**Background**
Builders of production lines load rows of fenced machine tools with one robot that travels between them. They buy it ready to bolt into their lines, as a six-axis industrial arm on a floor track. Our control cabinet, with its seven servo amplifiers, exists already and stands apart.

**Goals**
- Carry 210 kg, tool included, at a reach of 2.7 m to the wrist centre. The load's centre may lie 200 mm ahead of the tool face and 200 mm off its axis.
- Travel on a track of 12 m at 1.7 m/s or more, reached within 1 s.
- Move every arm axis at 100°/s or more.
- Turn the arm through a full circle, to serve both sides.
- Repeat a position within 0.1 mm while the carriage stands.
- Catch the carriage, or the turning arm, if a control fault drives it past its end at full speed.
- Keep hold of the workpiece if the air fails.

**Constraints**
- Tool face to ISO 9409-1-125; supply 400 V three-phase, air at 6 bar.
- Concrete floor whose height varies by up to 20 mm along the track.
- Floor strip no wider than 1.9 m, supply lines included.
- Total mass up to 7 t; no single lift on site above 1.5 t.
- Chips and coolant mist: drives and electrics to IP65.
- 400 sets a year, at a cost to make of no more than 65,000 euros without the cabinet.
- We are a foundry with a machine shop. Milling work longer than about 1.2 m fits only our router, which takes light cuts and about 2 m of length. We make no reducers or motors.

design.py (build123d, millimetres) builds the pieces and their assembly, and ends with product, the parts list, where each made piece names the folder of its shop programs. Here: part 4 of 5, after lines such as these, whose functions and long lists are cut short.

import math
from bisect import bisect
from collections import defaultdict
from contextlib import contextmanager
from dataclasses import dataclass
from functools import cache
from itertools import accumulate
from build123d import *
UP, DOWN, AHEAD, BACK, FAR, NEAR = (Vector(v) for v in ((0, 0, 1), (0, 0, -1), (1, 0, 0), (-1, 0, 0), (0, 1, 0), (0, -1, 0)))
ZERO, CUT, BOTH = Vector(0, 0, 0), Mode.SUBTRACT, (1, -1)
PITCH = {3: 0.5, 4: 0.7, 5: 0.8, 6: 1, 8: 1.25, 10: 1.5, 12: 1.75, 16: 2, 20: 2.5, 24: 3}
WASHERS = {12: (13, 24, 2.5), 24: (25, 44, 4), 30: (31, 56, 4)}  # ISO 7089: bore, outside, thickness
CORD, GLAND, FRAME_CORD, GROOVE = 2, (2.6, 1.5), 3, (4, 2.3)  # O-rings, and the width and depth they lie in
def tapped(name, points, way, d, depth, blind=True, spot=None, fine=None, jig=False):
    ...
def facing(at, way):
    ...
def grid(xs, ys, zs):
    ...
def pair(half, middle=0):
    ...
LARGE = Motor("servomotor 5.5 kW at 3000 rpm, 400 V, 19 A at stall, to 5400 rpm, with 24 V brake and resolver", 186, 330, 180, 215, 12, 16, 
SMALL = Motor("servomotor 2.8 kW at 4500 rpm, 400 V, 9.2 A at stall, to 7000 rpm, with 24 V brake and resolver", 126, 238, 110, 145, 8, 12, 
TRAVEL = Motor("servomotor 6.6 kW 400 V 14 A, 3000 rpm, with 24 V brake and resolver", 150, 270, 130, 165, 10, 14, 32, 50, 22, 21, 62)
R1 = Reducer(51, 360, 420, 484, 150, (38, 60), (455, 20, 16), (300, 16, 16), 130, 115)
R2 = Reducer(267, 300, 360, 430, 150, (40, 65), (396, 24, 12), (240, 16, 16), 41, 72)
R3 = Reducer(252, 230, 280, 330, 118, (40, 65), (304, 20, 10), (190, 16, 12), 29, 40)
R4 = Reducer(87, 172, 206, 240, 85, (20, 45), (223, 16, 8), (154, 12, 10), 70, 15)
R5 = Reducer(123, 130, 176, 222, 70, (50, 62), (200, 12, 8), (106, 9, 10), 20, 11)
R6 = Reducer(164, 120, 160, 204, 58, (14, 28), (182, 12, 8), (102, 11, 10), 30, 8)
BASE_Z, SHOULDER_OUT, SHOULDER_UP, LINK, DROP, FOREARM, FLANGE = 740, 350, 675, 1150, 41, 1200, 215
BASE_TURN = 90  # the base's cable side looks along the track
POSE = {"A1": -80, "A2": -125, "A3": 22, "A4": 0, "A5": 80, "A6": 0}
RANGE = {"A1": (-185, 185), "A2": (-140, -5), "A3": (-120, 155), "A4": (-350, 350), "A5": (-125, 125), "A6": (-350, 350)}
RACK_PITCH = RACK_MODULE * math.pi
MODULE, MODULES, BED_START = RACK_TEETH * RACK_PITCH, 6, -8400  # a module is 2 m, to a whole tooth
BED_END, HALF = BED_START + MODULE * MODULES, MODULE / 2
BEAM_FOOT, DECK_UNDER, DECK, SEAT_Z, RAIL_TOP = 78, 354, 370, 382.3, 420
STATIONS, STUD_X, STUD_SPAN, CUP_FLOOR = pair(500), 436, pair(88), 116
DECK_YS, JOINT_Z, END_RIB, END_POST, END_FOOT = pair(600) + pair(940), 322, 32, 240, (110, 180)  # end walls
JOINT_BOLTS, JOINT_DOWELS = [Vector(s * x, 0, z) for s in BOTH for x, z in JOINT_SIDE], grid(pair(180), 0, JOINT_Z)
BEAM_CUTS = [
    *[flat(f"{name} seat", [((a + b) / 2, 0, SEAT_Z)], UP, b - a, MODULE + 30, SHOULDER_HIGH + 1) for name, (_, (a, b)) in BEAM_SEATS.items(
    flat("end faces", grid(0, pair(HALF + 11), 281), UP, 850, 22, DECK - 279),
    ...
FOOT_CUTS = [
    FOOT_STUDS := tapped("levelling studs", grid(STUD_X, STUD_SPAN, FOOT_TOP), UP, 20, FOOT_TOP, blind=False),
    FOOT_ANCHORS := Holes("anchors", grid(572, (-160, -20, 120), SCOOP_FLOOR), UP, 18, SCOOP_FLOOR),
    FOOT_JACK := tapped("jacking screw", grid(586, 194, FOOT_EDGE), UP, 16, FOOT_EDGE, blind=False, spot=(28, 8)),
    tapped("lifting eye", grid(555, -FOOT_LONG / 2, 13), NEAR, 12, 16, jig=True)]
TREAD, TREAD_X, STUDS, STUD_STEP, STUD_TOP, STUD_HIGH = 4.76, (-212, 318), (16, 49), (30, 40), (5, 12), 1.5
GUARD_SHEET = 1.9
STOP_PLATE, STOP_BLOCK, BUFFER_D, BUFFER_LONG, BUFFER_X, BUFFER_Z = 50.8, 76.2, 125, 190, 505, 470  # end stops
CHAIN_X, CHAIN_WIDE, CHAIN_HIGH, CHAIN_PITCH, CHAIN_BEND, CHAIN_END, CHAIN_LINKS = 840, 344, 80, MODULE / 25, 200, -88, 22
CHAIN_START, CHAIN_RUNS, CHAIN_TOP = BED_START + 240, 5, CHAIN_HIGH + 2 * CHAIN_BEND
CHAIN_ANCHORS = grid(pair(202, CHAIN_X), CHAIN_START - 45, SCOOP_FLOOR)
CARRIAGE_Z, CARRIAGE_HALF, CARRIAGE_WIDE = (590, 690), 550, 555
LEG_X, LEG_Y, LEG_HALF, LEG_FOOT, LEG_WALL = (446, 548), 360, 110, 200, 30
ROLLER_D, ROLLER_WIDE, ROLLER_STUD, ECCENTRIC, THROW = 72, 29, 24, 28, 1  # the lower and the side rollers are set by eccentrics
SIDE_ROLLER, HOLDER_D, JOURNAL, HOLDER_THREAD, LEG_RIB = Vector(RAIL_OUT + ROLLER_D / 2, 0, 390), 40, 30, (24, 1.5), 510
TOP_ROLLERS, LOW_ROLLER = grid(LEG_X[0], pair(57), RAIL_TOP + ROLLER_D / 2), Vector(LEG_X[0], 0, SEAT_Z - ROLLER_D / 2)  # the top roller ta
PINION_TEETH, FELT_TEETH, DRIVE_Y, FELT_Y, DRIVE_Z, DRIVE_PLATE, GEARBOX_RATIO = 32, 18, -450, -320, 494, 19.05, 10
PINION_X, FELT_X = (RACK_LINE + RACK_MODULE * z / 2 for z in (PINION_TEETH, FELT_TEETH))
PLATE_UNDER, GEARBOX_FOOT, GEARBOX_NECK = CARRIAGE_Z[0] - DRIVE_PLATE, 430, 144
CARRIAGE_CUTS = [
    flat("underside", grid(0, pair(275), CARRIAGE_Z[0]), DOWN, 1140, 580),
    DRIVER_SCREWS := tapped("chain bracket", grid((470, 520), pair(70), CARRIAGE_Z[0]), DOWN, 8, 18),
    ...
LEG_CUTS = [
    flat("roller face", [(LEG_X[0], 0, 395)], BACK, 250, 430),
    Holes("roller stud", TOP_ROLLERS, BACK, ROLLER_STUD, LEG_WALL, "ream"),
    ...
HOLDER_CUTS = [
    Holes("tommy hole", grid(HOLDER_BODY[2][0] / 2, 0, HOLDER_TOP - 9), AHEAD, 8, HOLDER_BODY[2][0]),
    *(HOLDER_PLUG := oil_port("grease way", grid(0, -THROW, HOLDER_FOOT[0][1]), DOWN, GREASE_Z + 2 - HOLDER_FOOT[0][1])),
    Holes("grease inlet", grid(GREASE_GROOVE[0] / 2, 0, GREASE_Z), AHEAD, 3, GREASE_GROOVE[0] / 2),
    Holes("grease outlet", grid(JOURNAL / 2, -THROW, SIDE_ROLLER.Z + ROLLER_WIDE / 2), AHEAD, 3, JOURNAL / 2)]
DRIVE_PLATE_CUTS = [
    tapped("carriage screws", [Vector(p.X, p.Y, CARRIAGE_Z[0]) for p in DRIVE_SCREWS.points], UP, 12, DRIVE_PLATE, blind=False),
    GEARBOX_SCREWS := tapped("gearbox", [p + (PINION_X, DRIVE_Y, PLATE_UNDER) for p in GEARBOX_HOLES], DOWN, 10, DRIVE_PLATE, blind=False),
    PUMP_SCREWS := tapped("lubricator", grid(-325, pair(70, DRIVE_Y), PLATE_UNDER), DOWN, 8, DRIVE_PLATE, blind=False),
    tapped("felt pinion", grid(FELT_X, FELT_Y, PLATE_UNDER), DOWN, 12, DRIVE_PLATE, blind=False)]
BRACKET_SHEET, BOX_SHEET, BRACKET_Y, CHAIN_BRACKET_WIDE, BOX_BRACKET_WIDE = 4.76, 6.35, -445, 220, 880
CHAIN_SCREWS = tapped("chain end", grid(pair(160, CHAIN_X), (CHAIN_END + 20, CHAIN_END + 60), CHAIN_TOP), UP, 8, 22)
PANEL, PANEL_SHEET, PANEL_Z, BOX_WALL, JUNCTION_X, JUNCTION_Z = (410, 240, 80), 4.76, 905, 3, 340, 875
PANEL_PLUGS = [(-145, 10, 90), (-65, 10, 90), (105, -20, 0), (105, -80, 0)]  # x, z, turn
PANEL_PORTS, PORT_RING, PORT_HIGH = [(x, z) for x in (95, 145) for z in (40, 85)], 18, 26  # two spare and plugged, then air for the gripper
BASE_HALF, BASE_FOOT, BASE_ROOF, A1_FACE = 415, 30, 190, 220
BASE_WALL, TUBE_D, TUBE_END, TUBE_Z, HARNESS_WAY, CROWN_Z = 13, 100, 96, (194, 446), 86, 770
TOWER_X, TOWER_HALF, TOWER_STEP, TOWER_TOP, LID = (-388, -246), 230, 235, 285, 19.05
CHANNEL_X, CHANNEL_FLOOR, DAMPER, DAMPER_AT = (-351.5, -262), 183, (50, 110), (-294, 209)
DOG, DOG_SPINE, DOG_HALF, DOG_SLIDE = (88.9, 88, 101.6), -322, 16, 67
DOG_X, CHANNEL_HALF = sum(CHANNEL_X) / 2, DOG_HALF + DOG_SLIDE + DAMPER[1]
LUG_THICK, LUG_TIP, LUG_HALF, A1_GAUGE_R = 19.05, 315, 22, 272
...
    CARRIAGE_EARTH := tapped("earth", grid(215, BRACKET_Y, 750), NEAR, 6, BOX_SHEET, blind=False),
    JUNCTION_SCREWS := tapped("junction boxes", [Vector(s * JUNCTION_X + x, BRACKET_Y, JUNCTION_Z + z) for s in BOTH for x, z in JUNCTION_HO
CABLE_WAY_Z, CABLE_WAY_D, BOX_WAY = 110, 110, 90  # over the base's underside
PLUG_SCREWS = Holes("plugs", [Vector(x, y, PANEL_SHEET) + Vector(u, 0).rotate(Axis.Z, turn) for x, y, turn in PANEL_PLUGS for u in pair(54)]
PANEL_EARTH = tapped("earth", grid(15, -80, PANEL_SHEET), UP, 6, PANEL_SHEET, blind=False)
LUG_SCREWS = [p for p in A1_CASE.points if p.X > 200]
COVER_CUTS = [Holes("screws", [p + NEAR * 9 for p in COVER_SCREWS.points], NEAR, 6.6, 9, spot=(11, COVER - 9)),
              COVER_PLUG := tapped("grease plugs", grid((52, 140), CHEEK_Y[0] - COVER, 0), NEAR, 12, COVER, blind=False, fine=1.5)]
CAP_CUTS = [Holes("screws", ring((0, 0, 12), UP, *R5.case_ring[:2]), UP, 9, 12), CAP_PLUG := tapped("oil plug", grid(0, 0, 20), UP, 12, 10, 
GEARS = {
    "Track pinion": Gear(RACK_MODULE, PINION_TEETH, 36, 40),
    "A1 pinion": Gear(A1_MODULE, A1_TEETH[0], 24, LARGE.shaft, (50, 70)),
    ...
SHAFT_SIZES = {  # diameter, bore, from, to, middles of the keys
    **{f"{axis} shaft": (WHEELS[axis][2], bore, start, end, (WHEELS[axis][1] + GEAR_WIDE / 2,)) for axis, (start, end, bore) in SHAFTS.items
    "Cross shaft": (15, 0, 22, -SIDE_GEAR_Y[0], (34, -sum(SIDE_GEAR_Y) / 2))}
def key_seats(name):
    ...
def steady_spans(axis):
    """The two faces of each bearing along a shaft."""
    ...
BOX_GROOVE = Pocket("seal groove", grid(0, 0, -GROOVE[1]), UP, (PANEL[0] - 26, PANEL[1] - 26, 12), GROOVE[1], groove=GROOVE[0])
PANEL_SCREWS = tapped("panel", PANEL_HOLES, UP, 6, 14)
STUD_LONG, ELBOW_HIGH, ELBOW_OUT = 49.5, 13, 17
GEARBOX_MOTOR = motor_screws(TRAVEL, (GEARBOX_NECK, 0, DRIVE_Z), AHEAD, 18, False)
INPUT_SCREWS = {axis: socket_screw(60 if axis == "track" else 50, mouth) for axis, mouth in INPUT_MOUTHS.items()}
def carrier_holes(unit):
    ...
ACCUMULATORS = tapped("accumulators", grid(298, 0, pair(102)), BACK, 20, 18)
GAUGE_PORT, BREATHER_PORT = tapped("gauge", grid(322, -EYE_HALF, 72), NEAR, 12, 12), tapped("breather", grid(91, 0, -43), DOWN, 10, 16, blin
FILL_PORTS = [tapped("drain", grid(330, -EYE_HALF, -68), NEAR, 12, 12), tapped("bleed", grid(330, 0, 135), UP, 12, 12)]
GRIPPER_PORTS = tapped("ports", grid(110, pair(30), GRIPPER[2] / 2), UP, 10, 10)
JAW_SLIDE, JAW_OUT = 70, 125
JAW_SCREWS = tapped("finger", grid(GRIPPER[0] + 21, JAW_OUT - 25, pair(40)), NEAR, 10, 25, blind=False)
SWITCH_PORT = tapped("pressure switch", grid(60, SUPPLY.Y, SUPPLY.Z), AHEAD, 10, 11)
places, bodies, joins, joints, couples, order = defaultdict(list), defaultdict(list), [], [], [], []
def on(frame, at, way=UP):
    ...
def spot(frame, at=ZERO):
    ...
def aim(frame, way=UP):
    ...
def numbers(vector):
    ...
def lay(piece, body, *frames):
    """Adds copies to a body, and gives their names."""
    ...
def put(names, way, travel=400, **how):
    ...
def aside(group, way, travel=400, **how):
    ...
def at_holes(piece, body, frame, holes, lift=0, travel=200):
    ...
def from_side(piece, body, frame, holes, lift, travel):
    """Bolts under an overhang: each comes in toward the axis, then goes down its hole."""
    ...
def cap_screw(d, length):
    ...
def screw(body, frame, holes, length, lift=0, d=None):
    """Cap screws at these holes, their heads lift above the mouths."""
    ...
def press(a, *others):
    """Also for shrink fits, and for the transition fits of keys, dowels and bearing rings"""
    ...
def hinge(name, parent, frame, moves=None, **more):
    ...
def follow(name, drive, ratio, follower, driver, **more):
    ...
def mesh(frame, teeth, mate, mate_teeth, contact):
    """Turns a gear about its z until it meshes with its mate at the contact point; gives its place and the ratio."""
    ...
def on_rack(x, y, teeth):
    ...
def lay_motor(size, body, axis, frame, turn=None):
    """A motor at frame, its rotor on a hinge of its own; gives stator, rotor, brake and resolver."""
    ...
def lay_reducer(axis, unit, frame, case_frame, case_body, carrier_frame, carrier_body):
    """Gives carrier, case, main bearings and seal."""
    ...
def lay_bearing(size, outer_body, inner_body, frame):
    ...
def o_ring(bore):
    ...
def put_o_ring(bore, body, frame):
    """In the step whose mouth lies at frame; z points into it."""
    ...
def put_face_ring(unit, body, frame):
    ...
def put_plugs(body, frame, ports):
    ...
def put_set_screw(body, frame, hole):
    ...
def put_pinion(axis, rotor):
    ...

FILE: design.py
def put_bearing(size, outer_body, inner_body, frame, way, travel):
    race, bore = lay_bearing(size, outer_body, inner_body, frame)
    put(race + bore, way, travel)
    return race, bore


def put_keys(shaft, body, frame, which):
    return put(lay("Key", body, *[on(frame, key_seats(shaft).points[k], FAR) for k in which]), aim(frame, FAR), 30)


motors = {}
FLOOR = Location()
BASE = Pos(0, 0, BASE_Z) * Rot(0, 0, BASE_TURN)
COLUMN = BASE * Rot(0, 0, POSE["A1"])

ARM = COLUMN * Pos(SHOULDER) * Rot(0, POSE["A2"], 0)
FORE = ARM * Pos(LINK, 0, 0) * Rot(0, POSE["A3"], 0) * Pos(-ELBOW)
WRIST = FORE * Pos(FOREARM, 0, 0) * Rot(POSE["A4"], 0, 0)
FORK = WRIST * Rot(0, POSE["A5"], 0)
TOOL = FORK * Rot(POSE["A6"], 0, 0)
BEAMS = [Pos(0, BED_START + HALF + k * MODULE, 0) for k in range(MODULES)]
LEGS = [(Rot(0, 0, turn) * Pos(0, s * LEG_Y, 0), s) for turn in (0, 180) for s in BOTH]
VALVE_FRAME = on(TOOL, (TOOL_FACE, 0, VALVES_Z), AHEAD)
PANEL_FRAME, RDC_FRAME = on(FLOOR, (0, BRACKET_Y - PANEL[2], PANEL_Z), NEAR), on(COLUMN, RDC_AT, FAR) * Rot(0, 0, 180)


def put_joint_nuts(end, way_in):
    """Inside the beam, by way of a hand hole or of the arch in its end wall."""
    for p in JOINT_BOLTS:
        put(lay("Nut M16", "bed", on(end, p + NEAR * END_RIB, NEAR)), None, path=[numbers(aim(end, leg)) for leg in (NEAR * 120, UP * END_FOOT[1] - p, way_in * 500)])


def lay_bed():
    feet = [beam * Rot(0, 0, turn) * Pos(0, y, 0) for beam in BEAMS for turn in (0, 180) for y in STATIONS]
    put(lay("Floor plate", "bed", *feet), UP)
    put(lay("Anchor", "bed", *[f * Pos(p) for f in feet for p in FOOT_ANCHORS.points]), UP)
    put(lay(cap_screw(16, 30), "bed", *[f * Pos(p.X, p.Y, 30) for f in feet for p in FOOT_JACK.points]), UP)  # their tips stand on the floor
    studs = [f * Pos(p.X, p.Y, 0) for f in feet for p in FOOT_STUDS.points]
    put(lay("Levelling stud", "bed", *studs), UP)
    put(lay("Nut M20", "bed", *[on(stud, (0, 0, BEAM_FOOT), DOWN) for stud in studs]), UP, 150)
    for k, beam in enumerate(BEAMS):
        with aside(f"module {k + 1}", UP, 500):
            put(lay("Beam module", "bed", beam), UP)
            put(lay("Guide rail", "bed", beam, beam * Rot(0, 0, 180)), UP, 100)
            put(lay(cap_screw(12, 45), "bed", *[on(beam, (p.X, p.Y, DECK_UNDER), DOWN) for p in RAIL_BOLTS.points]), DOWN)
    put(lay("Nut M20", "bed", *[stud * Pos(0, 0, CUP_FLOOR) for stud in studs]), UP, 100)
    for k, beam in enumerate(BEAMS[1:], 1):
        joint = beam * Pos(0, -HALF, 0)
        dowels = put(lay("Dowel 20x60", "bed", *[on(joint, p + NEAR * 30, FAR) for p in JOINT_DOWELS]), FAR, 100)
        for module in (k, k + 1):
            press([f"Beam module-{module}"], dowels)
        put(lay(cap_screw(16, 90), "bed", *[on(joint, p + FAR * END_RIB, FAR) for p in JOINT_BOLTS]), FAR, 130)
        put_joint_nuts(joint, UP)


def lay_racks():
    """On the bolted and levelled bed, from its middle outward: a gauge rack is clamped into the teeth across each joint, which sets the pitch, and the screws are drawn tight through the hand holes."""
    racks, way_in = lay("Rack", "bed", *BEAMS), [numbers(leg) for leg in (DOWN * 80, AHEAD * 200, UP * 400)]
    for rack, beam in sorted(zip(racks, BEAMS), key=lambda item: abs(2 * spot(item[1]).Y - BED_START - BED_END)):
        put([rack], UP, 100)
        seats = [on(beam, (p.X, p.Y, DECK_UNDER), DOWN) for p in RACK_BOLTS.points]
        put(lay("Washer M12", "bed", *seats), None, path=way_in)
        put(lay(cap_screw(12, 50), "bed", *[under * Pos(0, 0, WASHERS[12][2]) for under in seats]), None, path=way_in)


def close_bed():
    for end in (Pos(0, BED_START, 0) * Rot(0, 0, 180), Pos(0, BED_END, 0)):
        put(lay("Stop block", "bed", end, end * Pos(0, STOP_BLOCK, 0) * Rot(0, 0, 180)), aim(end, FAR), 200)
        with aside(f"end stop {len(places['End stop']) + 1}", aim(end, FAR), 200):
            put(lay("End stop", "bed", end), UP)
            at_holes("End buffer", "bed", end, END_BUFFERS)
        put(lay(cap_screw(16, 180), "bed", *[on(end, p + FAR * STOP_BACK, FAR) for p in JOINT_BOLTS]), aim(end, FAR), 210)
        at_holes("Earth stud", "bed", end, BED_EARTH)
        put_joint_nuts(end, FAR)


def cover_bed():
    for piece, holes, sheet in (("Tread plate", DECK_SCREWS, TREAD), ("Side guard", GUARD_SCREWS, GUARD_SHEET)):
        put(lay(piece, "bed", *BEAMS), UP)
        put(lay("Button screw", "bed", *[beam * Pos(p + UP * sheet) for beam in BEAMS for p in holes.points]), UP)


def lay_roller(frame, kind, way, core="stud"):
    name = f"roller {sum(body.startswith('roller') for body in bodies) + 1}"
    stud, ring_ = lay(f"{kind} {core}", "carriage", frame), lay(f"{kind} ring", name, frame)
    put(stud + ring_, way, 100)
    hinge(name, "carriage", frame)
    rail = 2 * int((spot(frame).Y - BED_START) // MODULE) + 1 + (spot(frame).X < 0)
    couples.append({"follows": name, "drive": "track", "between": [*ring_, f"Guide rail-{rail}"], "friction": True})


def grease_lines(s):
    """On a leg, the elbows at both ends of the tube to the top roller, and of that to the lower one."""
    elbow = lambda at, way: Plane(at, x_dir=way, z_dir=AHEAD).location
    return [(elbow(GREASE_PORTS.points[s < 0], UP), elbow(TOP_ROLLERS[s > 0] + AHEAD * STUD_LONG, DOWN)), (elbow(GREASE_PORTS.points[s > 0], DOWN), elbow(LOW_ROLLER + AHEAD * STUD_LONG, DOWN))]


def lay_leg(leg, s):
    """s: the side of the leg that is nearer the carriage's end."""
    inward, top = aim(leg, BACK), TOP_ROLLERS[s > 0]
    press(put(lay("Roller leg", "carriage", leg), DOWN), at_holes("Dowel 10x20", "carriage", leg, LEG_DOWELS, -10))
    for p, kind in ((top, "Roller"), (LOW_ROLLER, "Eccentric roller")):
        lay_roller(on(leg, p, BACK), kind, inward)
    put(lay("Nut M24", "carriage", *[on(leg, p + AHEAD * LEG_WALL, AHEAD) for p in (top, LOW_ROLLER)]), -inward)
    put(lay("Washer M30", "carriage", leg * Pos(SIDE_ROLLER + UP * ROLLER_WIDE)), inward, 100)
    lay_roller(leg * Pos(SIDE_ROLLER), "Side roller", inward, "hub")
    put(lay("Washer M24", "carriage", under := on(leg, SIDE_ROLLER, DOWN)), -inward, 100)
    put(lay("Nut M24", "carriage", under * Pos(0, 0, WASHERS[24][2])), -inward, 100)  # it is run on as the holder comes down
    with aside(f"roller holder {len(places['Roller leg'])}", UP, 300):
        put(lay("Roller holder", "carriage", holder := leg * Pos(SIDE_ROLLER.X, THROW, 0)), UP)
        put_plugs("carriage", holder, HOLDER_PLUG)
    held = [p for p in WIPER_SCREWS.points if p.Y * s > 0]
    put(lay("Wiper", "carriage", leg * Pos(0, held[0].Y, 0)), inward, 60)
    screw("carriage", leg, tapped("wiper", held, BACK, 6, 14), 45, 32)
    for holes in (*LEG_NIPPLES, RIB_NIPPLE):
        at_holes("Grease nipple", "carriage", leg, holes, travel=30)
    put(lay("Grease elbow", "carriage", *[leg * end for ends in grease_lines(s) for end in ends]), -inward, 100)


def lay_carriage():
    joints.append({"name": "track", "type": "slide", "on": "bed", "moves": "carriage", "at": [0, 0, RAIL_TOP], "axis": [0, 1, 0], "range": TRAVEL_RANGE})
    put(lay("Carriage", "carriage", FLOOR), UP)
    for k, (leg, s) in enumerate(LEGS):
        with aside(f"roller block {k + 1}", DOWN):
            lay_leg(leg, s)
    screw("carriage", FLOOR, LEG_SCREWS, 55, d=16)
    at_holes("Washer M24", "carriage", FLOOR, HOLDER_WAYS)
    at_holes("Nut M24", "carriage", FLOOR, HOLDER_WAYS, WASHERS[24][2])
    put(lay("Cable clamp", "carriage", *[on(FLOOR, p, DOWN) * Rot(0, 0, turn) for p, turn in zip(CABLE_CLAMPS.points, (0, 90))]), DOWN, 60)
    at_holes("Long cartridge", "carriage", leg, TRACK_GAUGE[0], travel=90)
    put(lay("Chain bracket", "carriage", FLOOR), DOWN)
    screw("carriage", FLOOR, DRIVER_SCREWS, 20, BRACKET_SHEET)


def lay_track_drive():
    put(lay("Drive plate", "carriage", FLOOR), DOWN)
    case, shaft, felt = Pos(PINION_X, DRIVE_Y, 0), on_rack(PINION_X, DRIVE_Y, PINION_TEETH), on_rack(FELT_X, FELT_Y, FELT_TEETH)
    inlet = on(case, (0, 0, DRIVE_Z), AHEAD)
    with aside("geared motor", DOWN, 500):
        output, socket = lay("Gearbox output", "track pinion", shaft), lay("Gearbox input", "track motor", inlet)
        put(lay("Gearbox case", "carriage", case) + output + socket, UP)
        press(pinion := put(lay("Track pinion", "track pinion", shaft * Pos(0, 0, RAIL_TOP - GEARS["Track pinion"].width)), DOWN, 60), output)
        rotor = on(case, (GEARBOX_NECK, 0, DRIVE_Z), BACK)
        put(lay_motor("Track", "carriage", "track", rotor * Rot(0, 0, 180), rotor), AHEAD, 100)  # its power socket toward the carriage's middle
        screw("carriage", case, GEARBOX_MOTOR, 30, TRAVEL.flange)
        put_set_screw("track motor", inlet, INPUT_SCREWS["track"])
    screw("carriage", FLOOR, GEARBOX_SCREWS, 30, 14)
    put(lay("Lubricator", "carriage", Pos(PUMP_SCREWS.points[0].X, DRIVE_Y, PLATE_UNDER)), DOWN)
    screw("carriage", FLOOR, PUMP_SCREWS, 20, 8)
    oiler = put(lay("Felt pinion", "felt pinion", felt) + lay("Felt axle", "carriage", felt), DOWN)
    for name, frame, teeth, copy in (("track pinion", shaft, PINION_TEETH, pinion), ("felt pinion", felt, FELT_TEETH, oiler)):
        hinge(name, "carriage", frame * Pos(0, 0, RAIL_TOP))
        follow(name, "track", 360 / (teeth * RACK_PITCH), copy, [f"Rack-{int((spot(frame).Y - BED_START) // MODULE) + 1}"])
    follow("track motor", "track pinion", GEARBOX_RATIO, socket, output, unit=True)


def lay_base_and_column():
    with aside("base and column", UP, 400):
        column = put(lay("Column", "column", COLUMN), UP)
        press(column, tube := put(lay("Cable tube", "column", COLUMN), DOWN))
        face = Pos(0, 0, A1_FACE)
        motor = on(COLUMN, (0, A1_MOTOR_Y, A1_MOTOR_Z), DOWN)
        centre, ratio = mesh(COLUMN * face, A1_TEETH[1], motor, A1_TEETH[0], spot(COLUMN, (0, A1_MODULE * A1_TEETH[1] / 2, 0)))
        unit, gear = lay_reducer("A1", R1, face, COLUMN, "column", BASE, "carriage"), lay("A1 centre gear", "A1 input", centre)
        race, bore = lay_bearing("61820", "A1 input", "column", COLUMN * face * Pos(0, 0, R1.length + 22))
        put(race + bore, DOWN)
        press(tube, bore)
        press(gear, race)
        put_o_ring(R1.body, "column", COLUMN * Pos(0, 0, SKIRT_Z))
        put(unit + gear, DOWN)
        put(lay("Stop lug", "column", COLUMN * Pos(0, 0, A1_FACE + R1.flange[0] - LUG_THICK)), DOWN, 100)
        grip = R1.flange[1] - R1.flange[0]
        screw("column", COLUMN, tapped("skirt", [p for p in A1_CASE.points if p not in LUG_SCREWS], DOWN, 16, 33), 50, grip)
        screw("column", COLUMN, tapped("lug", LUG_SCREWS, DOWN, 16, 33), 70, grip + LUG_THICK)
        put_face_ring(R1, "carriage", BASE * face)
        base = put(lay("Base", "carriage", BASE), DOWN)
        screw("carriage", BASE, A1_CARRIER, 55, d=16)
        press(base, put(lay("Tube seal", "carriage", BASE * Pos(0, 0, 204)), DOWN))
    from_side("Base bolt", "carriage", FLOOR, ARM_BOLTS, BASE_Z - CARRIAGE_Z[1] + BASE_FOOT - 2, 130)
    put_plugs("carriage", BASE, A1_DRAIN)
    for s in BOTH:
        damper = on(BASE, (DAMPER_AT[0], s * CHANNEL_HALF, DAMPER_AT[1]), NEAR * s)
        put(lay("Crash damper", "carriage", damper), None, path=[numbers(aim(damper) * 25), [0, 0, 120]])
    put(lay("Stop dog", "stop dog", BASE * Pos(0, 0, 0.05)), UP, 120)
    put(lay("Stop lid", "carriage", BASE), UP, 40)
    screw("carriage", BASE, LID_SCREWS, 40, LID)
    joints.append({"name": "stop dog", "type": "slide", "on": "carriage", "moves": "stop dog", "at": numbers(spot(BASE, (DOG_X, 0, DAMPER_AT[1]))), "axis": numbers(aim(BASE, FAR)), "range": pair(DOG_SLIDE)})
    at_holes("Zeroing cartridge", "column", COLUMN, A1_GAUGE[0], travel=50)
    press(column, put(lay("Core cap", "column", on(COLUMN, PIVOT + FAR * BOSS_END, FAR)), aim(COLUMN, FAR), 60))
    put_o_ring(LARGE.pilot, "column", motor)
    with aside("A1 motor", UP, 400):
        rotor = put(lay_motor("Large", "column", "A1", motor), UP)[1:2]
        press(rotor, pinion := put_pinion("A1", motor))
    screw("column", COLUMN, A1_MOTOR, 35, LARGE.flange)
    for plugs in (A1_OIL, A2_OIL):
        at_holes("Oil plug", "column", COLUMN, plugs, travel=40)
    hinge("A1 input", "column", centre)
    follow("A1 input", "A1", R1.ratio, gear, unit, unit=True)
    follow("A1 motor", "A1 input", 1 / ratio, pinion, gear)


def lay_main_drive(axis, unit, frame, body, link_frame, at, face, motor_y, case_holes, motor_holes, bumpers, length):
    """A2 or A3: reducer from the near side, the motor with the input shaft on it from the far side."""
    mount = facing((0, face, 0), FAR).location
    put_o_ring(unit.body, body, frame * Pos(at) * mount * Pos(0, 0, unit.flange[1]))
    parts = put(lay_reducer(axis, unit, mount, frame * Pos(at), body, link_frame, "link arm"), aim(frame, NEAR))
    screw(body, frame, case_holes, length, unit.flange[1] - unit.flange[0])
    put_face_ring(unit, "link arm", link_frame * mount)
    for holes in bumpers:
        at_holes("Axis buffer", body, frame, holes, travel=30)
    put_o_ring(LARGE.pilot, body, motor := on(frame, at + FAR * motor_y, NEAR))
    with aside(f"{axis} motor", aim(frame, FAR), 450):
        put(lay_motor("Large", body, axis, motor), aim(frame, FAR))
        shaft = put(lay(f"{axis} input shaft", f"{axis} motor", frame * Pos(at) * mount), aim(frame, NEAR), 80)
        put_set_screw(f"{axis} motor", frame * Pos(at) * mount, INPUT_SCREWS[axis])
    screw(body, frame, motor_holes, 35, LARGE.flange)
    follow(f"{axis} motor", axis, unit.ratio, shaft, parts, unit=True)


def lay_link_arm():
    lay_main_drive("A2", R2, COLUMN, "column", ARM, SHOULDER, A2_FACE, DRUM_Y[1], A2_CASE, A2_MOTOR, A2_BUMPERS, 45)
    put(lay("Link arm", "link arm", ARM), aim(ARM, NEAR))
    screw("link arm", ARM, A2_CARRIER, 60, d=16)
    for holes, _ in (A2_GAUGE, A3_GAUGE):
        at_holes("Long cartridge", "link arm", ARM, holes, travel=90)
    rear, eye, across = spot(COLUMN, PIVOT + FAR * BALANCER_Y), spot(ARM, (0, BALANCER_Y, CRANK)), aim(COLUMN, FAR)
    along = (eye - rear).normalized()
    cylinder, piston = (Plane(p, x_dir=along, z_dir=along.cross(across)).location for p in (rear, eye))
    eyes = [(body, on(frame, (0, EYE_FACE - BALANCER_Y, 0), NEAR)) for body, frame in (("column", cylinder), ("link arm", piston))]
    with aside("balancer", None, turn={"at": numbers(rear), "axis": numbers(across), "angle": 12}, path=[numbers(across * -300)]):  # its rod is swung up behind the link arm's ear
        ends = put(lay("Balancer cylinder", "balancer", cylinder) + lay("Balancer rod", "balancer rod", piston), UP)
        for name, body, frame in zip(ends, ("balancer", "balancer rod"), (cylinder, piston)):
            press([name], put(lay("Eye bearing", body, on(frame, ZERO, FAR)), across, 80))  # its two rings are one
        at_holes("Accumulator", "balancer", cylinder, ACCUMULATORS, travel=30)
        for piece, port in (("Pressure gauge", GAUGE_PORT), ("Breather", BREATHER_PORT), *[("Oil plug", port) for port in FILL_PORTS]):
            at_holes(piece, "balancer", cylinder, port)
        put([name for body, face in eyes for name in lay("Pin spacer", body, face)], across, 80)
    for (body, face), pin, length in zip(eyes, ("Pivot pin", "Balancer pin"), (160, 140)):
        put(lay(pin, body, face), -across, 200)
        put(lay(cap_screw(16, length), body, face * Pos(0, 0, PIN_OUT)), -across, 200)
    hinge("balancer", "column", on(cylinder, ZERO, FAR))
    joints.append({"name": "balancer rod", "type": "slide", "on": "balancer", "moves": "balancer rod", "at": numbers(rear + along * 385), "axis": numbers(along)})
    return {"between": ["balancer rod", "link arm"], "at": numbers(eye), "axis": numbers(across)}


def lay_forearm():
    forearm = put(lay("Forearm", "forearm", FORE), UP)
    press(forearm, put(lay("Input seal", "forearm", on(FORE, ELBOW + NEAR * 90, NEAR)), aim(FORE, NEAR)))
    lay_main_drive("A3", R3, FORE, "forearm", ARM * Pos(LINK, 0, 0), ELBOW, A3_FACE, ELBOW_Y[1], A3_CASE, A3_MOTOR, A3_BUMPERS, 45)
    housing = put(lay("Wrist housing", "forearm", FORE), aim(FORE, AHEAD))
    screw("forearm", FORE, HOUSING_SCREWS, 45, HOUSING_FLOOR - HOUSING_X[0])
    press(housing, put(lay("A4 input seal", "forearm", on(FORE, (HOUSING_FLOOR - A4_SEAL[2], 0, 0), AHEAD)), aim(FORE, AHEAD)))
    put_plugs("forearm", FORE, A3_OIL + A4_OIL)


def lay_cartridge(body, gear, frame, fork):
    """A cross shaft with its bevel, needle bearings and side gear, in a sleeve."""
    out, shaft_frame = aim(frame), frame * facing(ZERO, AHEAD).location.inverse()
    with aside(body, out, 200):
        holder = put(lay("Bearing sleeve", "fork", frame), out)
        put(lay("Shim 22", "fork", frame * Pos(0, 0, THRUST_FACE - SHIM)), -out, 80)
        put(lay("Thrust bearing 15", "fork", frame * Pos(0, 0, THRUST_FACE - SHIM - THRUST)), -out, 80)
        press(holder, fork, put(lay("Needle bearing 25", "fork", frame * Pos(0, 0, 36)), -out, 60), put(lay("Needle bearing 15", "fork", frame * Pos(0, 0, 69)), out, 60))
        with aside(f"{body} core", -out, 120):
            shaft = put(lay("Cross shaft", body, shaft_frame), out)
            press(shaft, put_keys("Cross shaft", body, shaft_frame, [0]), bevel := put(lay("Small bevel", body, frame), -out, 60))
        press(shaft, put_keys("Cross shaft", body, shaft_frame, [1]), spur := put(lay(gear, body, frame * Pos(0, 0, -SIDE_GEAR_Y[1])), out, 60))
    hinge(body, "fork", frame * Pos(0, 0, 60))
    return bevel, spur


def lay_wrist():
    ahead, far, out = aim(FORE, AHEAD), aim(WRIST, FAR), aim(FORK, AHEAD)
    big, small = (module * teeth / 2 for module, teeth, _ in (BIG_BEVEL, SMALL_BEVEL))
    a4_mount, a5_mount, a6_mount = (facing(*p).location for p in (((A4_FACE, 0, 0), BACK), ((0, A5_FACE, 0), FAR), ((A6_FACE, 0, 0), BACK)))
    a5_gear, a6_gear = on(WRIST, ZERO, FAR), on(FORK, (NOSE_X, 0, 0), AHEAD)
    a5_pinion, a5_ratio = mesh(on(WRIST, ZERO, BACK), BIG_BEVEL[1], a5_gear, BIG_BEVEL[1], spot(WRIST, (-big, big, 0)))
    nose, nose_ratio = mesh(on(FORK, (NOSE_X, 0, 0), NEAR), SMALL_BEVEL[1], a6_gear, SMALL_BEVEL[1], spot(FORK, (NOSE_X + small, -small, 0)))
    cross, side_ratio = mesh(on(FORK, ZERO, NEAR), SIDE_TEETH[0], nose, SIDE_TEETH[1], spot(FORK, (GEAR_MODULE * SIDE_TEETH[0] / 2, 0, 0)))
    a6_pinion, a6_ratio = mesh(on(WRIST, ZERO, BACK), SMALL_BEVEL[1], cross, SMALL_BEVEL[1], spot(WRIST, (-small, -small, 0)))

    a4_unit, a4_input = lay_reducer("A4", R4, a4_mount, FORE * Pos(FOREARM, 0, 0), "forearm", WRIST, "wrist"), lay("A4 input", "A4 shaft", FORE * Pos(FOREARM, 0, 0) * a4_mount)
    put_o_ring(R4.body, "forearm", on(FORE, (HOUSING_X[1], 0, 0), BACK))
    put(a4_unit + a4_input + lay("A4 inner seal", "wrist", WRIST * a4_mount * Pos(0, 0, 5)), ahead)
    put_face_ring(R4, "wrist", WRIST * a4_mount)
    screw("forearm", FORE, A4_CASE, 40, R4.flange[1] - R4.flange[0])
    with aside("wrist body", ahead, 200):
        body = put(lay("Wrist body", "wrist", WRIST), ahead)
        with aside("bevel pinions", -ahead, 300):
            outer = put(lay("A5 bevel pinion", "A5 shaft", a5_pinion), ahead)
            put(lay("Shim 50", "A5 shaft", a5_pinion * Pos(0, 0, NECK_BEARINGS[0] - SHIM)), -ahead, 100)
            for z in NECK_BEARINGS[:2]:
                race, bore = put_bearing("6010", "wrist", "A5 shaft", a5_pinion * Pos(0, 0, z), -ahead, 100)
                press(body, race)
                press(outer, bore)
            # A mandrel presses each outer ring to its shoulder; the A6 pinion follows, against a split collet that is spread behind the inner rings.
            rear = put_bearing("61805", "A5 shaft", "A6 shaft", a5_pinion * Pos(0, 0, PINION_BEARINGS["61805"][0]), ahead, 100)
            put(lay("Pinion spacer", "A6 shaft", a6_pinion), ahead, 100)
            front = put_bearing("61905", "A5 shaft", "A6 shaft", a5_pinion * Pos(0, 0, PINION_BEARINGS["61905"][0]), ahead, 100)
            with aside("inner pinion", ahead, 100):
                inner = put(lay("Splined bevel", "A6 shaft", a6_pinion), ahead)
                put(lay("Shim 25", "A6 shaft", a6_pinion * Pos(0, 0, PINION_BEARINGS["61905"][0] - SHIM)), -ahead, 80)
            for race, bore in (rear, front):
                press(outer, race)
                press(inner, bore)
        put(lay("Neck spacer", "wrist", on(WRIST, (A4_FACE, 0, 0), AHEAD)), -ahead)
        press(body, put(lay("Needle bearing 45", "wrist", on(WRIST, (0, HEAD_Y[0], 0), FAR)), -far, 80))
        for holes in NECK_SCREWS:
            at_holes("Button screw M6x10", "wrist", WRIST, holes, travel=30)
    from_side(cap_screw(10, 45), "wrist", WRIST * a4_mount, carrier_holes(R4), NECK_FLANGE[1] - A4_FACE, 50)
    at_holes("Zeroing cartridge", "wrist", WRIST, A4_GAUGE[0], travel=50)
    with aside("fork", out):
        fork = put(lay("Swivel fork", "fork", FORK), out)
        for holes in A5_BUMPERS:
            at_holes("Wrist buffer", "fork", FORK, holes, travel=30)
    press(body, at_holes("Dowel 10x20", "wrist", WRIST, A5_DOWELS, -10))
    put_o_ring(R5.body, "fork", on(FORK, (0, DISC_Y[1], 0), NEAR))
    with aside("A5 reducer", far, 200):
        a5_unit, a5_input = lay_reducer("A5", R5, a5_mount, FORK, "fork", WRIST, "wrist"), lay("A5 input", "A5 input", WRIST * a5_mount)
        put(a5_unit + a5_input, far)
        put_face_ring(R5, "wrist", WRIST * a5_mount)
        with aside("A5 bevel", -far, 60):
            press(a5_input, a5_bevel := put(lay("A5 bevel gear", "A5 input", a5_gear), far))
            put(lay("Shim 30", "A5 input", a5_gear * Pos(0, 0, A5_GEAR_BACK)), far, 40)
            put(lay("Thrust bearing 30", "A5 input", a5_gear * Pos(0, 0, A5_GEAR_BACK + SHIM)), far, 40)
    screw("wrist", WRIST, A5_CARRIER, 70, R5.length - 16)
    cap = FORK * a5_mount * Pos(0, 0, R5.flange[1])
    put(lay(f"O-ring {R5.body}", "fork", cap * Pos(0, 0, GLAND[1] / 2)), far, 40)
    put(lay("A5 cap", "fork", cap), far)
    screw("fork", FORK, A5_CASE, 40, 24)
    at_holes("Oil plug", "fork", cap, CAP_PLUG)
    cross_bevel, side_wheel = lay_cartridge("cross shaft", "Side wheel", cross, fork)
    nose_bevel, side_pinion = lay_cartridge("nose shaft", "Side pinion", nose, fork)
    put(lay("Gear cover", "fork", FORK), -far)  # on flange sealant, as is the wrist housing; the wrist's gear rooms hold fluid grease
    screw("fork", FORK, COVER_SCREWS, 20, 9)
    put_o_ring(R6.body, "fork", on(FORK, (A6_SEAT, 0, 0), BACK))
    with aside("A6 bevel", out, 150):
        a6_bevel = put(lay("A6 bevel gear", "A6 input", a6_gear), out)
        put(lay("Shim 25", "A6 input", a6_gear * Pos(0, 0, BEVEL_BACK)), out, 60)
        _, bore = put_bearing("16005", "fork", "A6 input", on(FORK, (NOSE_BEARING[0], 0, 0), AHEAD), out, 60)
    press(a6_bevel, bore)
    put(lay("Bearing retainer", "fork", FORK), out, 150)
    at_holes("Button screw M4", "fork", FORK, RETAINER_SCREWS, RETAINER[2])
    a6_unit, a6_input = lay_reducer("A6", R6, a6_mount, FORK, "fork", TOOL, "tool"), lay("A6 input", "A6 input", FORK * a6_mount)
    put(a6_unit + a6_input, out, 200)
    screw("fork", FORK, A6_CASE, 30, R6.flange[1] - R6.flange[0])
    put_face_ring(R6, "tool", TOOL * a6_mount)
    press(a6_unit, at_holes("Dowel 10x20", "tool", TOOL, A6_DOWEL, A6_FACE - FLANGE - 10))
    put(lay("Tool flange", "tool", TOOL), out)
    screw("tool", TOOL, A6_CARRIER, 20, d=10)
    put_plugs("tool", TOOL, [FLANGE_PLUG])
    put_plugs("fork", FORK, [*A6_OIL, COVER_PLUG])
    for holes in (A5_GAUGE[0], A6_GAUGE):
        at_holes("Zeroing cartridge", "fork", FORK, holes, travel=50)

    back = facing((FOREARM, 0, 0), BACK).location.inverse()
    shafts = {"A4": FORE, "A5": a5_pinion * back, "A6": a6_pinion * back}
    for name, parent, frame in (("A4 shaft", "forearm", on(FORE, (BULKHEAD[0], 0, 0), BACK)), ("A5 shaft", "forearm", a5_pinion * Pos(0, 0, 62)), ("A6 shaft", "forearm", a6_pinion * Pos(0, 0, 42)),
                                ("A5 input", "fork", WRIST * a5_mount), ("A6 input", "fork", a6_gear * Pos(0, 0, 30))):
        hinge(name, parent, frame)
    follow("A4 shaft", "A4", R4.ratio, a4_input, a4_unit, unit=True)
    follow("A5 input", "A5", -R5.ratio - 1, a5_input, a5_unit, unit=True)  # counted against the fork, which turns with the reducer's case
    follow("A5 shaft", "A5 input", a5_ratio * R5.ratio / (R5.ratio + 1), outer, a5_bevel)
    follow("A6 input", "A6", R6.ratio, a6_input, a6_unit, unit=True)
    follow("nose shaft", "A6 input", nose_ratio, nose_bevel, a6_bevel)
    follow("cross shaft", "nose shaft", side_ratio, side_wheel, side_pinion)
    follow("A6 shaft", "cross shaft", a6_ratio, inner, cross_bevel)
    lay_wrist_drive(shafts)


def lay_inner_shaft(axis, frame, tube):
    """With its bearings on, it goes into the tube's nose; the seal and the thrust bearing follow from the rear."""
    body, back, size = f"{axis} shaft", aim(FORE, BACK), STEADIES[axis][0]
    with aside(f"{body} with its bearings", -back, 1420):
        shaft = put(lay(body, body, frame), back)
        for x, _ in steady_spans(axis):
            press(shaft, put_bearing(size, tube, body, on(FORE, (x, 0, 0), AHEAD), back if x < 0 else -back, 920)[1])
    press([f"{tube}-1"], put(lay(f"{body} seal", tube, on(FORE, (SEAL_TRACKS[axis][1], 0, 0), BACK)), back, 80))
    face = on(FORE, (WHEELS[axis][1] + GEAR_WIDE, 0, 0), AHEAD)
    if axis == "A5":  # it centres a bearing that is wide enough for the tube's end
        press(shaft, put(lay("Thrust collar", body, face), back, 80))
    put(lay(f"Thrust bearing {SHAFT_THRUSTS[axis]}", body, face), back, 80)
    return shaft

def lay_wrist_drive(shafts):
    """The three shafts are nested on the bench and go in as one, each turned until its spline enters. The bulkhead's bearing, the thrust bearings and the motor plate's bearing locate them."""
    back, wheels = aim(FORE, BACK), {}
    press(["Forearm-1"], put(lay("A4 shaft seal", "forearm", on(FORE, (SEAL_FLOOR, 0, 0), BACK)), back, 200))  # packed with grease toward the bearing
    with aside("wrist shafts", back, 1420):
        for (axis, frame), tube in zip(shafts.items(), (None, "A4 shaft", "A5 shaft")):
            body = f"{axis} shaft"
            if tube:
                shaft = lay_inner_shaft(axis, frame, tube)
            else:
                shaft = put(lay(body, body, frame), back)
                race, bore = put_bearing("6010", "forearm", body, on(FORE, (BULKHEAD[0] + 2, 0, 0), AHEAD), back, 80)
                press(["Forearm-1"], race)
                press(shaft, bore)
            press(shaft, put_keys(body, body, frame, [0]))
            wheels[axis] = put(lay(f"{axis} wheel", body, on(frame, (WHEELS[axis][1], 0, 0), AHEAD)), back, 80)
            press(shaft, wheels[axis])
        press(shaft, put_bearing("6201", "forearm", body, on(FORE, (SHAFTS["A6"][0], 0, 0), AHEAD), back, 40)[1])
    press(["Forearm-1"], at_holes("Dowel 10x20", "forearm", FORE, FOREARM_DOWELS, -10))
    at_holes("Plate seal", "forearm", FORE, PLATE_GROOVE, travel=40)
    put(lay("Motor plate", "forearm", FORE), back, 80)
    screw("forearm", FORE, PLATE_SCREWS, 35, MOTOR_PLATE)
    at_holes("Oil plug", "forearm", FORE, OIL_PLUG, travel=40)
    for axis, at in WRIST_MOTORS.items():
        motor, wheel = on(FORE, at, AHEAD), on(shafts[axis], ZERO, BACK)
        turn, ratio = mesh(motor, MOTOR_TEETH[axis], wheel, WHEELS[axis][0], spot(FORE, (0, at.Y / 2, at.Z / 2)))
        put_o_ring(SMALL.pilot, "forearm", motor)
        with aside(f"{axis} motor", back, 120):
            rotor = put(lay_motor("Small", "forearm", axis, motor, turn), back)[1:2]
            press(rotor, pinion := put_pinion(axis, turn))
        screw("forearm", FORE, WRIST_MOTOR_SCREWS[axis], 22, SMALL.flange)
        follow(f"{axis} motor", f"{axis} shaft", ratio, pinion, wheels[axis])


def lay_tool():
    out, case = aim(TOOL, AHEAD), TOOL * Pos(TOOL_FACE, 0, GRIPPER_Z)
    press(["Tool flange-1"], at_holes("Dowel 10x20", "tool", TOOL, TOOL_PIN, -8))
    put(lay("Tool adapter", "tool", TOOL), out)
    screw("tool", TOOL, ADAPTER_SCREWS, 40, d=10)
    put(lay("Tool plate", "tool", TOOL), out)
    screw("tool", TOOL, TOOL_PLATE_SCREWS, 45, TOOL_PLATE)
    sides = {"jaw": case, "other jaw": case * Rot(180, 0, 0)}
    put(lay("Gripper case", "tool", case) + [n for body, side in sides.items() for n in lay("Gripper jaw", body, side)], out)
    screw("tool", TOOL, GRIPPER_SCREWS, 45, d=12)
    for body, side in sides.items():
        put(lay("Finger", body, side * Pos(GRIPPER[0] + 1, JAW_OUT - 25 - FINGER[1], 0)), out)
        screw(body, side, JAW_SCREWS, 45, FINGER[1])
        joints.append({"name": body, "type": "slide", "on": "tool", "moves": body, "at": numbers(spot(side, (GRIPPER[0] - 24, JAW_OUT - 35, 0))), "axis": numbers(aim(side, NEAR)), "range": [0, JAW_STROKE]})
    put(lay("Valve terminal", "tool", VALVE_FRAME), out)
    screw("tool", TOOL, VALVE_SCREWS, 20, 8)
    at_holes("Blow lance", "tool", TOOL, LANCE_SEAT)
    at_holes("Check valve", "tool", case, GRIPPER_PORTS, travel=30)
    at_holes("Pressure switch", "tool", VALVE_FRAME, SWITCH_PORT, travel=30)
    put(lay("Hose holder", "tool", on(TOOL, (ADAPTER_X[1], 0, TOOL_HOSE_Z), BACK)), -out, 30)
    screw("tool", TOOL, HOSE_END_SCREWS, 22, 10)


def lay_electrics():
    for k in range(CHAIN_RUNS):
        put(lay("Chain run", "bed", Pos(CHAIN_X, CHAIN_START + HALF + k * MODULE, 0)), UP)
    put(lay("Chain end", "bed", FLOOR), UP)
    put(lay("Anchor", "bed", *map(Pos, CHAIN_ANCHORS)), UP)
    put(lay("Chain loop", "carriage", FLOOR), AHEAD, 500)
    screw("carriage", FLOOR, CHAIN_SCREWS, 25, BRACKET_SHEET)
    put(lay("Box bracket", "carriage", FLOOR), NEAR)
    press(["Column-1"], put(lay("Column grommet", "column", COLUMN * Pos(0, 0, CROWN_Z - 12)), UP, 100))
    screw("carriage", FLOOR, BRACKET_SCREWS, 16, BOX_SHEET)
    at_holes("Earth stud", "carriage", FLOOR, CARRIAGE_EARTH)
    put(lay("Junction box", "carriage", *[on(FLOOR, p, NEAR) for p in grid(pair(JUNCTION_X), BRACKET_Y, JUNCTION_Z)]), NEAR)
    screw("carriage", FLOOR, JUNCTION_SCREWS, 10, 4)
    box = put(lay("Connector box", "carriage", PANEL_FRAME), NEAR)
    at_holes("Sealing washer", "carriage", FLOOR, BOX_SCREWS, BOX_WALL)
    screw("carriage", FLOOR, BOX_SCREWS, 12, BOX_WALL + 1)
    press(box, put(lay("Bracket grommet", "carriage", on(FLOOR, (0, BRACKET_Y - BOX_WALL, BASE_Z + CABLE_WAY_Z), NEAR)), NEAR))
    at_holes("Box seal", "carriage", PANEL_FRAME, BOX_GROOVE)
    with aside("connector panel", NEAR, 200):
        put(lay("Connector panel", "carriage", PANEL_FRAME), NEAR)
        for piece, plugs in (("Motor plug", PANEL_PLUGS[:2]), ("Data plug", PANEL_PLUGS[2:])):
            put(lay(piece, "carriage", *[PANEL_FRAME * Pos(x, y, PANEL_SHEET) * Rot(0, 0, turn) for x, y, turn in plugs]), NEAR)
        screw("carriage", PANEL_FRAME, PLUG_SCREWS, 16, 5, d=5)
        put(lay("Nut M5", "carriage", *[on(PANEL_FRAME, (p.X, p.Y), DOWN) for p in PLUG_SCREWS.points]), FAR)
        ports = [PANEL_FRAME * Pos(x, y, PANEL_SHEET) for x, y in PANEL_PORTS]
        put(lay(o_ring(PORT_RING), "carriage", *[port * Pos(0, 0, GLAND[1] / 2) for port in ports]), NEAR)
        for coupling, spare in zip(put(lay("Air coupling", "carriage", *ports), NEAR), ports[:2]):
            press([coupling], put(lay("Blanking plug", "carriage", spare * Pos(0, 0, PORT_HIGH)), NEAR))
        put(lay("Nut M16", "carriage", *[on(PANEL_FRAME, p, DOWN) for p in PANEL_PORTS]), FAR)
        at_holes("Earth stud", "carriage", PANEL_FRAME, PANEL_EARTH)
    screw("carriage", PANEL_FRAME, PANEL_SCREWS, 16, PANEL_SHEET)
    out = aim(RDC_FRAME)
    with aside("resolver box", out):
        put(lay("Resolver box", "column", RDC_FRAME), out)
        at_holes("Cable gland", "column", RDC_FRAME, RDC_GLANDS)
    at_holes("Sealing washer", "column", COLUMN, RDC_SCREWS, RDC_FLOOR)
    screw("column", COLUMN, RDC_SCREWS, 20, RDC_FLOOR + 1)
    at_holes("Spacer M3", "column", RDC_FRAME, BOARD_POSTS)
    put(lay("Resolver board", "column", RDC_FRAME * Pos(0, 0, RDC_FLOOR + BOARD_POST)), out)
    screw("column", RDC_FRAME, BOARD_POSTS, 6, BOARD_POST + 1.6)
    at_holes("Lid seal", "column", RDC_FRAME, LID_GROOVE)
    put(lay("Resolver lid", "column", RDC_FRAME * Pos(0, 0, RDC[2])), out)
    screw("column", RDC_FRAME, RDC_LID_SCREWS, 16, RDC_LID)
    put(lay("Hose clamp", "link arm", *[on(ARM, (x, y, 0), NEAR) for x, y in CLAMP_PADS]) + lay("Field box", "link arm", on(ARM, (*BLOCK_PAD, 20), NEAR)), aim(ARM, NEAR))
    screw("link arm", ARM, CLAMP_SCREWS, 20, 10)
    screw("link arm", ARM, BLOCK_SCREWS, 20, 10)
    put(lay("Retractor rail", "forearm", FORE), aim(FORE))
    screw("forearm", FORE, RAIL_SCREWS, 25, RETRACTOR_RAIL)
    put(lay("Retractor", "forearm", FORE) + lay("Retractor spring", "forearm", on(FORE, (0, 0, RETRACTOR_Z), AHEAD)), aim(FORE))
    screw("forearm", FORE, RETRACTOR_SCREWS, 16, 8)
    for body, frame, holes in (("column", COLUMN, COLUMN_EARTH), ("link arm", ARM, LINK_EARTH), ("forearm", FORE, FOREARM_EARTH)):
        at_holes("Earth stud", body, frame, holes)
    for (at, way), holes in zip(HOSE_PADS, TWIN_SCREWS):
        put(lay("Twin clamp", "column", on(COLUMN, at, way)), aim(COLUMN, way), 40)
        at_holes(cap_screw(8, 20), "column", COLUMN, holes, 10, 400)
    for body, frame, points, holes in (("link arm", ARM, HUB_PADS, HUB_SCREWS), ("forearm", FORE, [ELBOW_CLAMP], ELBOW_SCREWS)):
        put(lay("Harness clamp", body, *[on(frame, p, holes.way) for p in points]), aim(frame, holes.way), 150)
        screw(body, frame, holes, 20, 10)


LEG_REACH = LEG_Y + LEG_HALF - 0.2  # the leg's draft gives way at the buffer
TRAVEL_RANGE = [end + s * (BUFFER_LONG - STOP_BLOCK + LEG_REACH) for end, s in zip((BED_START, BED_END), BOTH)]
AXES = {"A1": ("carriage", "column", COLUMN * Pos(0, 0, SKIRT_Z)), "A2": ("column", "link arm", on(ARM, (0, -110, 0), FAR)), "A3": ("link arm", "forearm", on(ARM, (LINK, -160, 0), FAR)),
        "A4": ("forearm", "wrist", on(FORE, (HOUSING_X[1], 0, 0), AHEAD)), "A5": ("wrist", "fork", on(WRIST, ZERO, FAR)), "A6": ("fork", "tool", on(FORK, (A6_SEAT, 0, 0), AHEAD))}


def lay_all():
    """The whole machine in the order in which it is built; gives the balancer's loop."""
    lay_bed()
    lay_racks()
    cover_bed()
    with aside("carriage", FAR, BED_END + 700):
        lay_carriage()
    with aside("track drive", None, path=[[12, 0, 0], [0, -500, 0], [0, 0, 500]]):
        lay_track_drive()
    screw("carriage", FLOOR, DRIVE_SCREWS, 100, d=12)
    close_bed()
    for axis, (parent, moves, frame) in AXES.items():
        hinge(axis, parent, frame, moves, range=[end - POSE[axis] for end in RANGE[axis]])
    press(["Carriage-1"], at_holes("Dowel 20x100", "carriage", FLOOR, ARM_PINS, -28))
    put(lay("Adapter plate", "carriage", FLOOR), UP)
    lay_base_and_column()
    loop = lay_link_arm()
    with aside("forearm and wrist", aim(FORE, FAR), 600):
        lay_forearm()
        lay_wrist()
    screw("link arm", ARM, A3_CARRIER, 50, d=12)
    lay_tool()
    lay_electrics()
    return loop


def copies(piece, shape):
    return [Compound.cast(shape.wrapped.Moved(place.wrapped)) for place in places[piece]]


ORANGE, BLACK, GREY, PALE = "#e8540e paint", "black paint", "#4a4d50 paint", "#d6d6d2 paint"
IRON, DUCTILE, CAST_ALLOY, ALLOY, MILD, GEAR_STEEL, SHAFT_STEEL = "cast iron", "ductile iron", "aluminium A356", "aluminium 6061-T6", "mild steel S235", "case-hardening steel 16MnCr5", "alloy steel 42CrMo4"
MADE = {
    "Beam module": (IRON, GREY), "Floor plate": (IRON, "#303438 paint"), "Guide rail": ("steel C45", "steel"), "Rack": ("steel C45", "blackened steel"), "Tread plate": ("aluminium 5052-H32", "aluminium"),
    "Side guard": ("galvanised steel DX51D", "zinc steel"), "End stop": (MILD, GREY), "Stop block": (MILD, GREY), "Carriage": (IRON, ORANGE), "Roller leg": (DUCTILE, ORANGE), "Roller holder": (SHAFT_STEEL, "blackened steel"),
    "Adapter plate": (MILD, BLACK), "Drive plate": (MILD, BLACK), "Chain bracket": (MILD, BLACK), "Box bracket": (MILD, BLACK), "Connector panel": (MILD, PALE),
    "Base": (DUCTILE, BLACK), "Stop dog": (SHAFT_STEEL, "blackened steel"), "Stop lug": (SHAFT_STEEL, "blackened steel"), "Stop lid": (MILD, BLACK), "Column": (DUCTILE, ORANGE), "Cable tube": ("steel C45", "steel"),
    "Link arm": (DUCTILE, ORANGE), "Balancer pin": (SHAFT_STEEL, "blackened steel"), "Pivot pin": (SHAFT_STEEL, "blackened steel"), "Pin spacer": ("steel C45", "blackened steel"), "Forearm": (CAST_ALLOY, ORANGE), "Motor plate": (ALLOY, ORANGE),
    "Retractor rail": (ALLOY, BLACK), "Wrist housing": (ALLOY, "#2c2d30 paint"), "Wrist body": (DUCTILE, ORANGE), "Neck spacer": (MILD, "steel"), "Swivel fork": (CAST_ALLOY, ORANGE),
    "Gear cover": (ALLOY, ORANGE), "A5 cap": (ALLOY, ORANGE), "Bearing sleeve": (GEAR_STEEL, "steel"), "Bearing retainer": ("steel DC01", "steel"), "Tool flange": (SHAFT_STEEL, "blackened steel"), "Tool adapter": (ALLOY, BLACK),
    "Tool plate": (ALLOY, BLACK), "Finger": (ALLOY, BLACK), "Resolver box": (ALLOY, BLACK), "Resolver lid": ("aluminium 5052-H32", BLACK), "Resolver board": ("FR4", "green plastic"),
    **{name: (GEAR_STEEL, "steel") for name in GEARS}, **{name: (SHAFT_STEEL, "steel") for name in SHAFT_SIZES}}
CARTRIDGES = {"Zeroing cartridge": 36, "Long cartridge": 63}
MOTORS = {"Large": LARGE, "Small": SMALL, "Track": TRAVEL}
REDUCERS = {"A1": R1, "A2": R2, "A3": R3, "A4": R4, "A5": R5, "A6": R6}
INPUTS = {"A1": "A1 centre gear", "A2": "A2 input shaft", "A3": "A3 input shaft", "A4": "A4 input", "A5": "A5 input", "A6": "A6 input"}


def bought(title, finish="steel", *threads, kg=None, material=None):
    extras = {"threads": [t for group in threads for t in group], "grams": kg and round(1000 * kg), "material": material}
    return {"bought": title, "finish": finish, **{word: value for word, value in extras.items() if value}}


def male(d, start, end, pitch=None):
    return [{"male": True, "d": d, "pitch": pitch or PITCH[d], "from": [0, 0, start], "to": [0, 0, end]}]


def female(holes):
    return [{"male": False, "d": holes.d, "pitch": holes.fine or PITCH[holes.d], "from": numbers(p), "to": numbers(p - holes.way * holes.depth)} for p in holes.points]
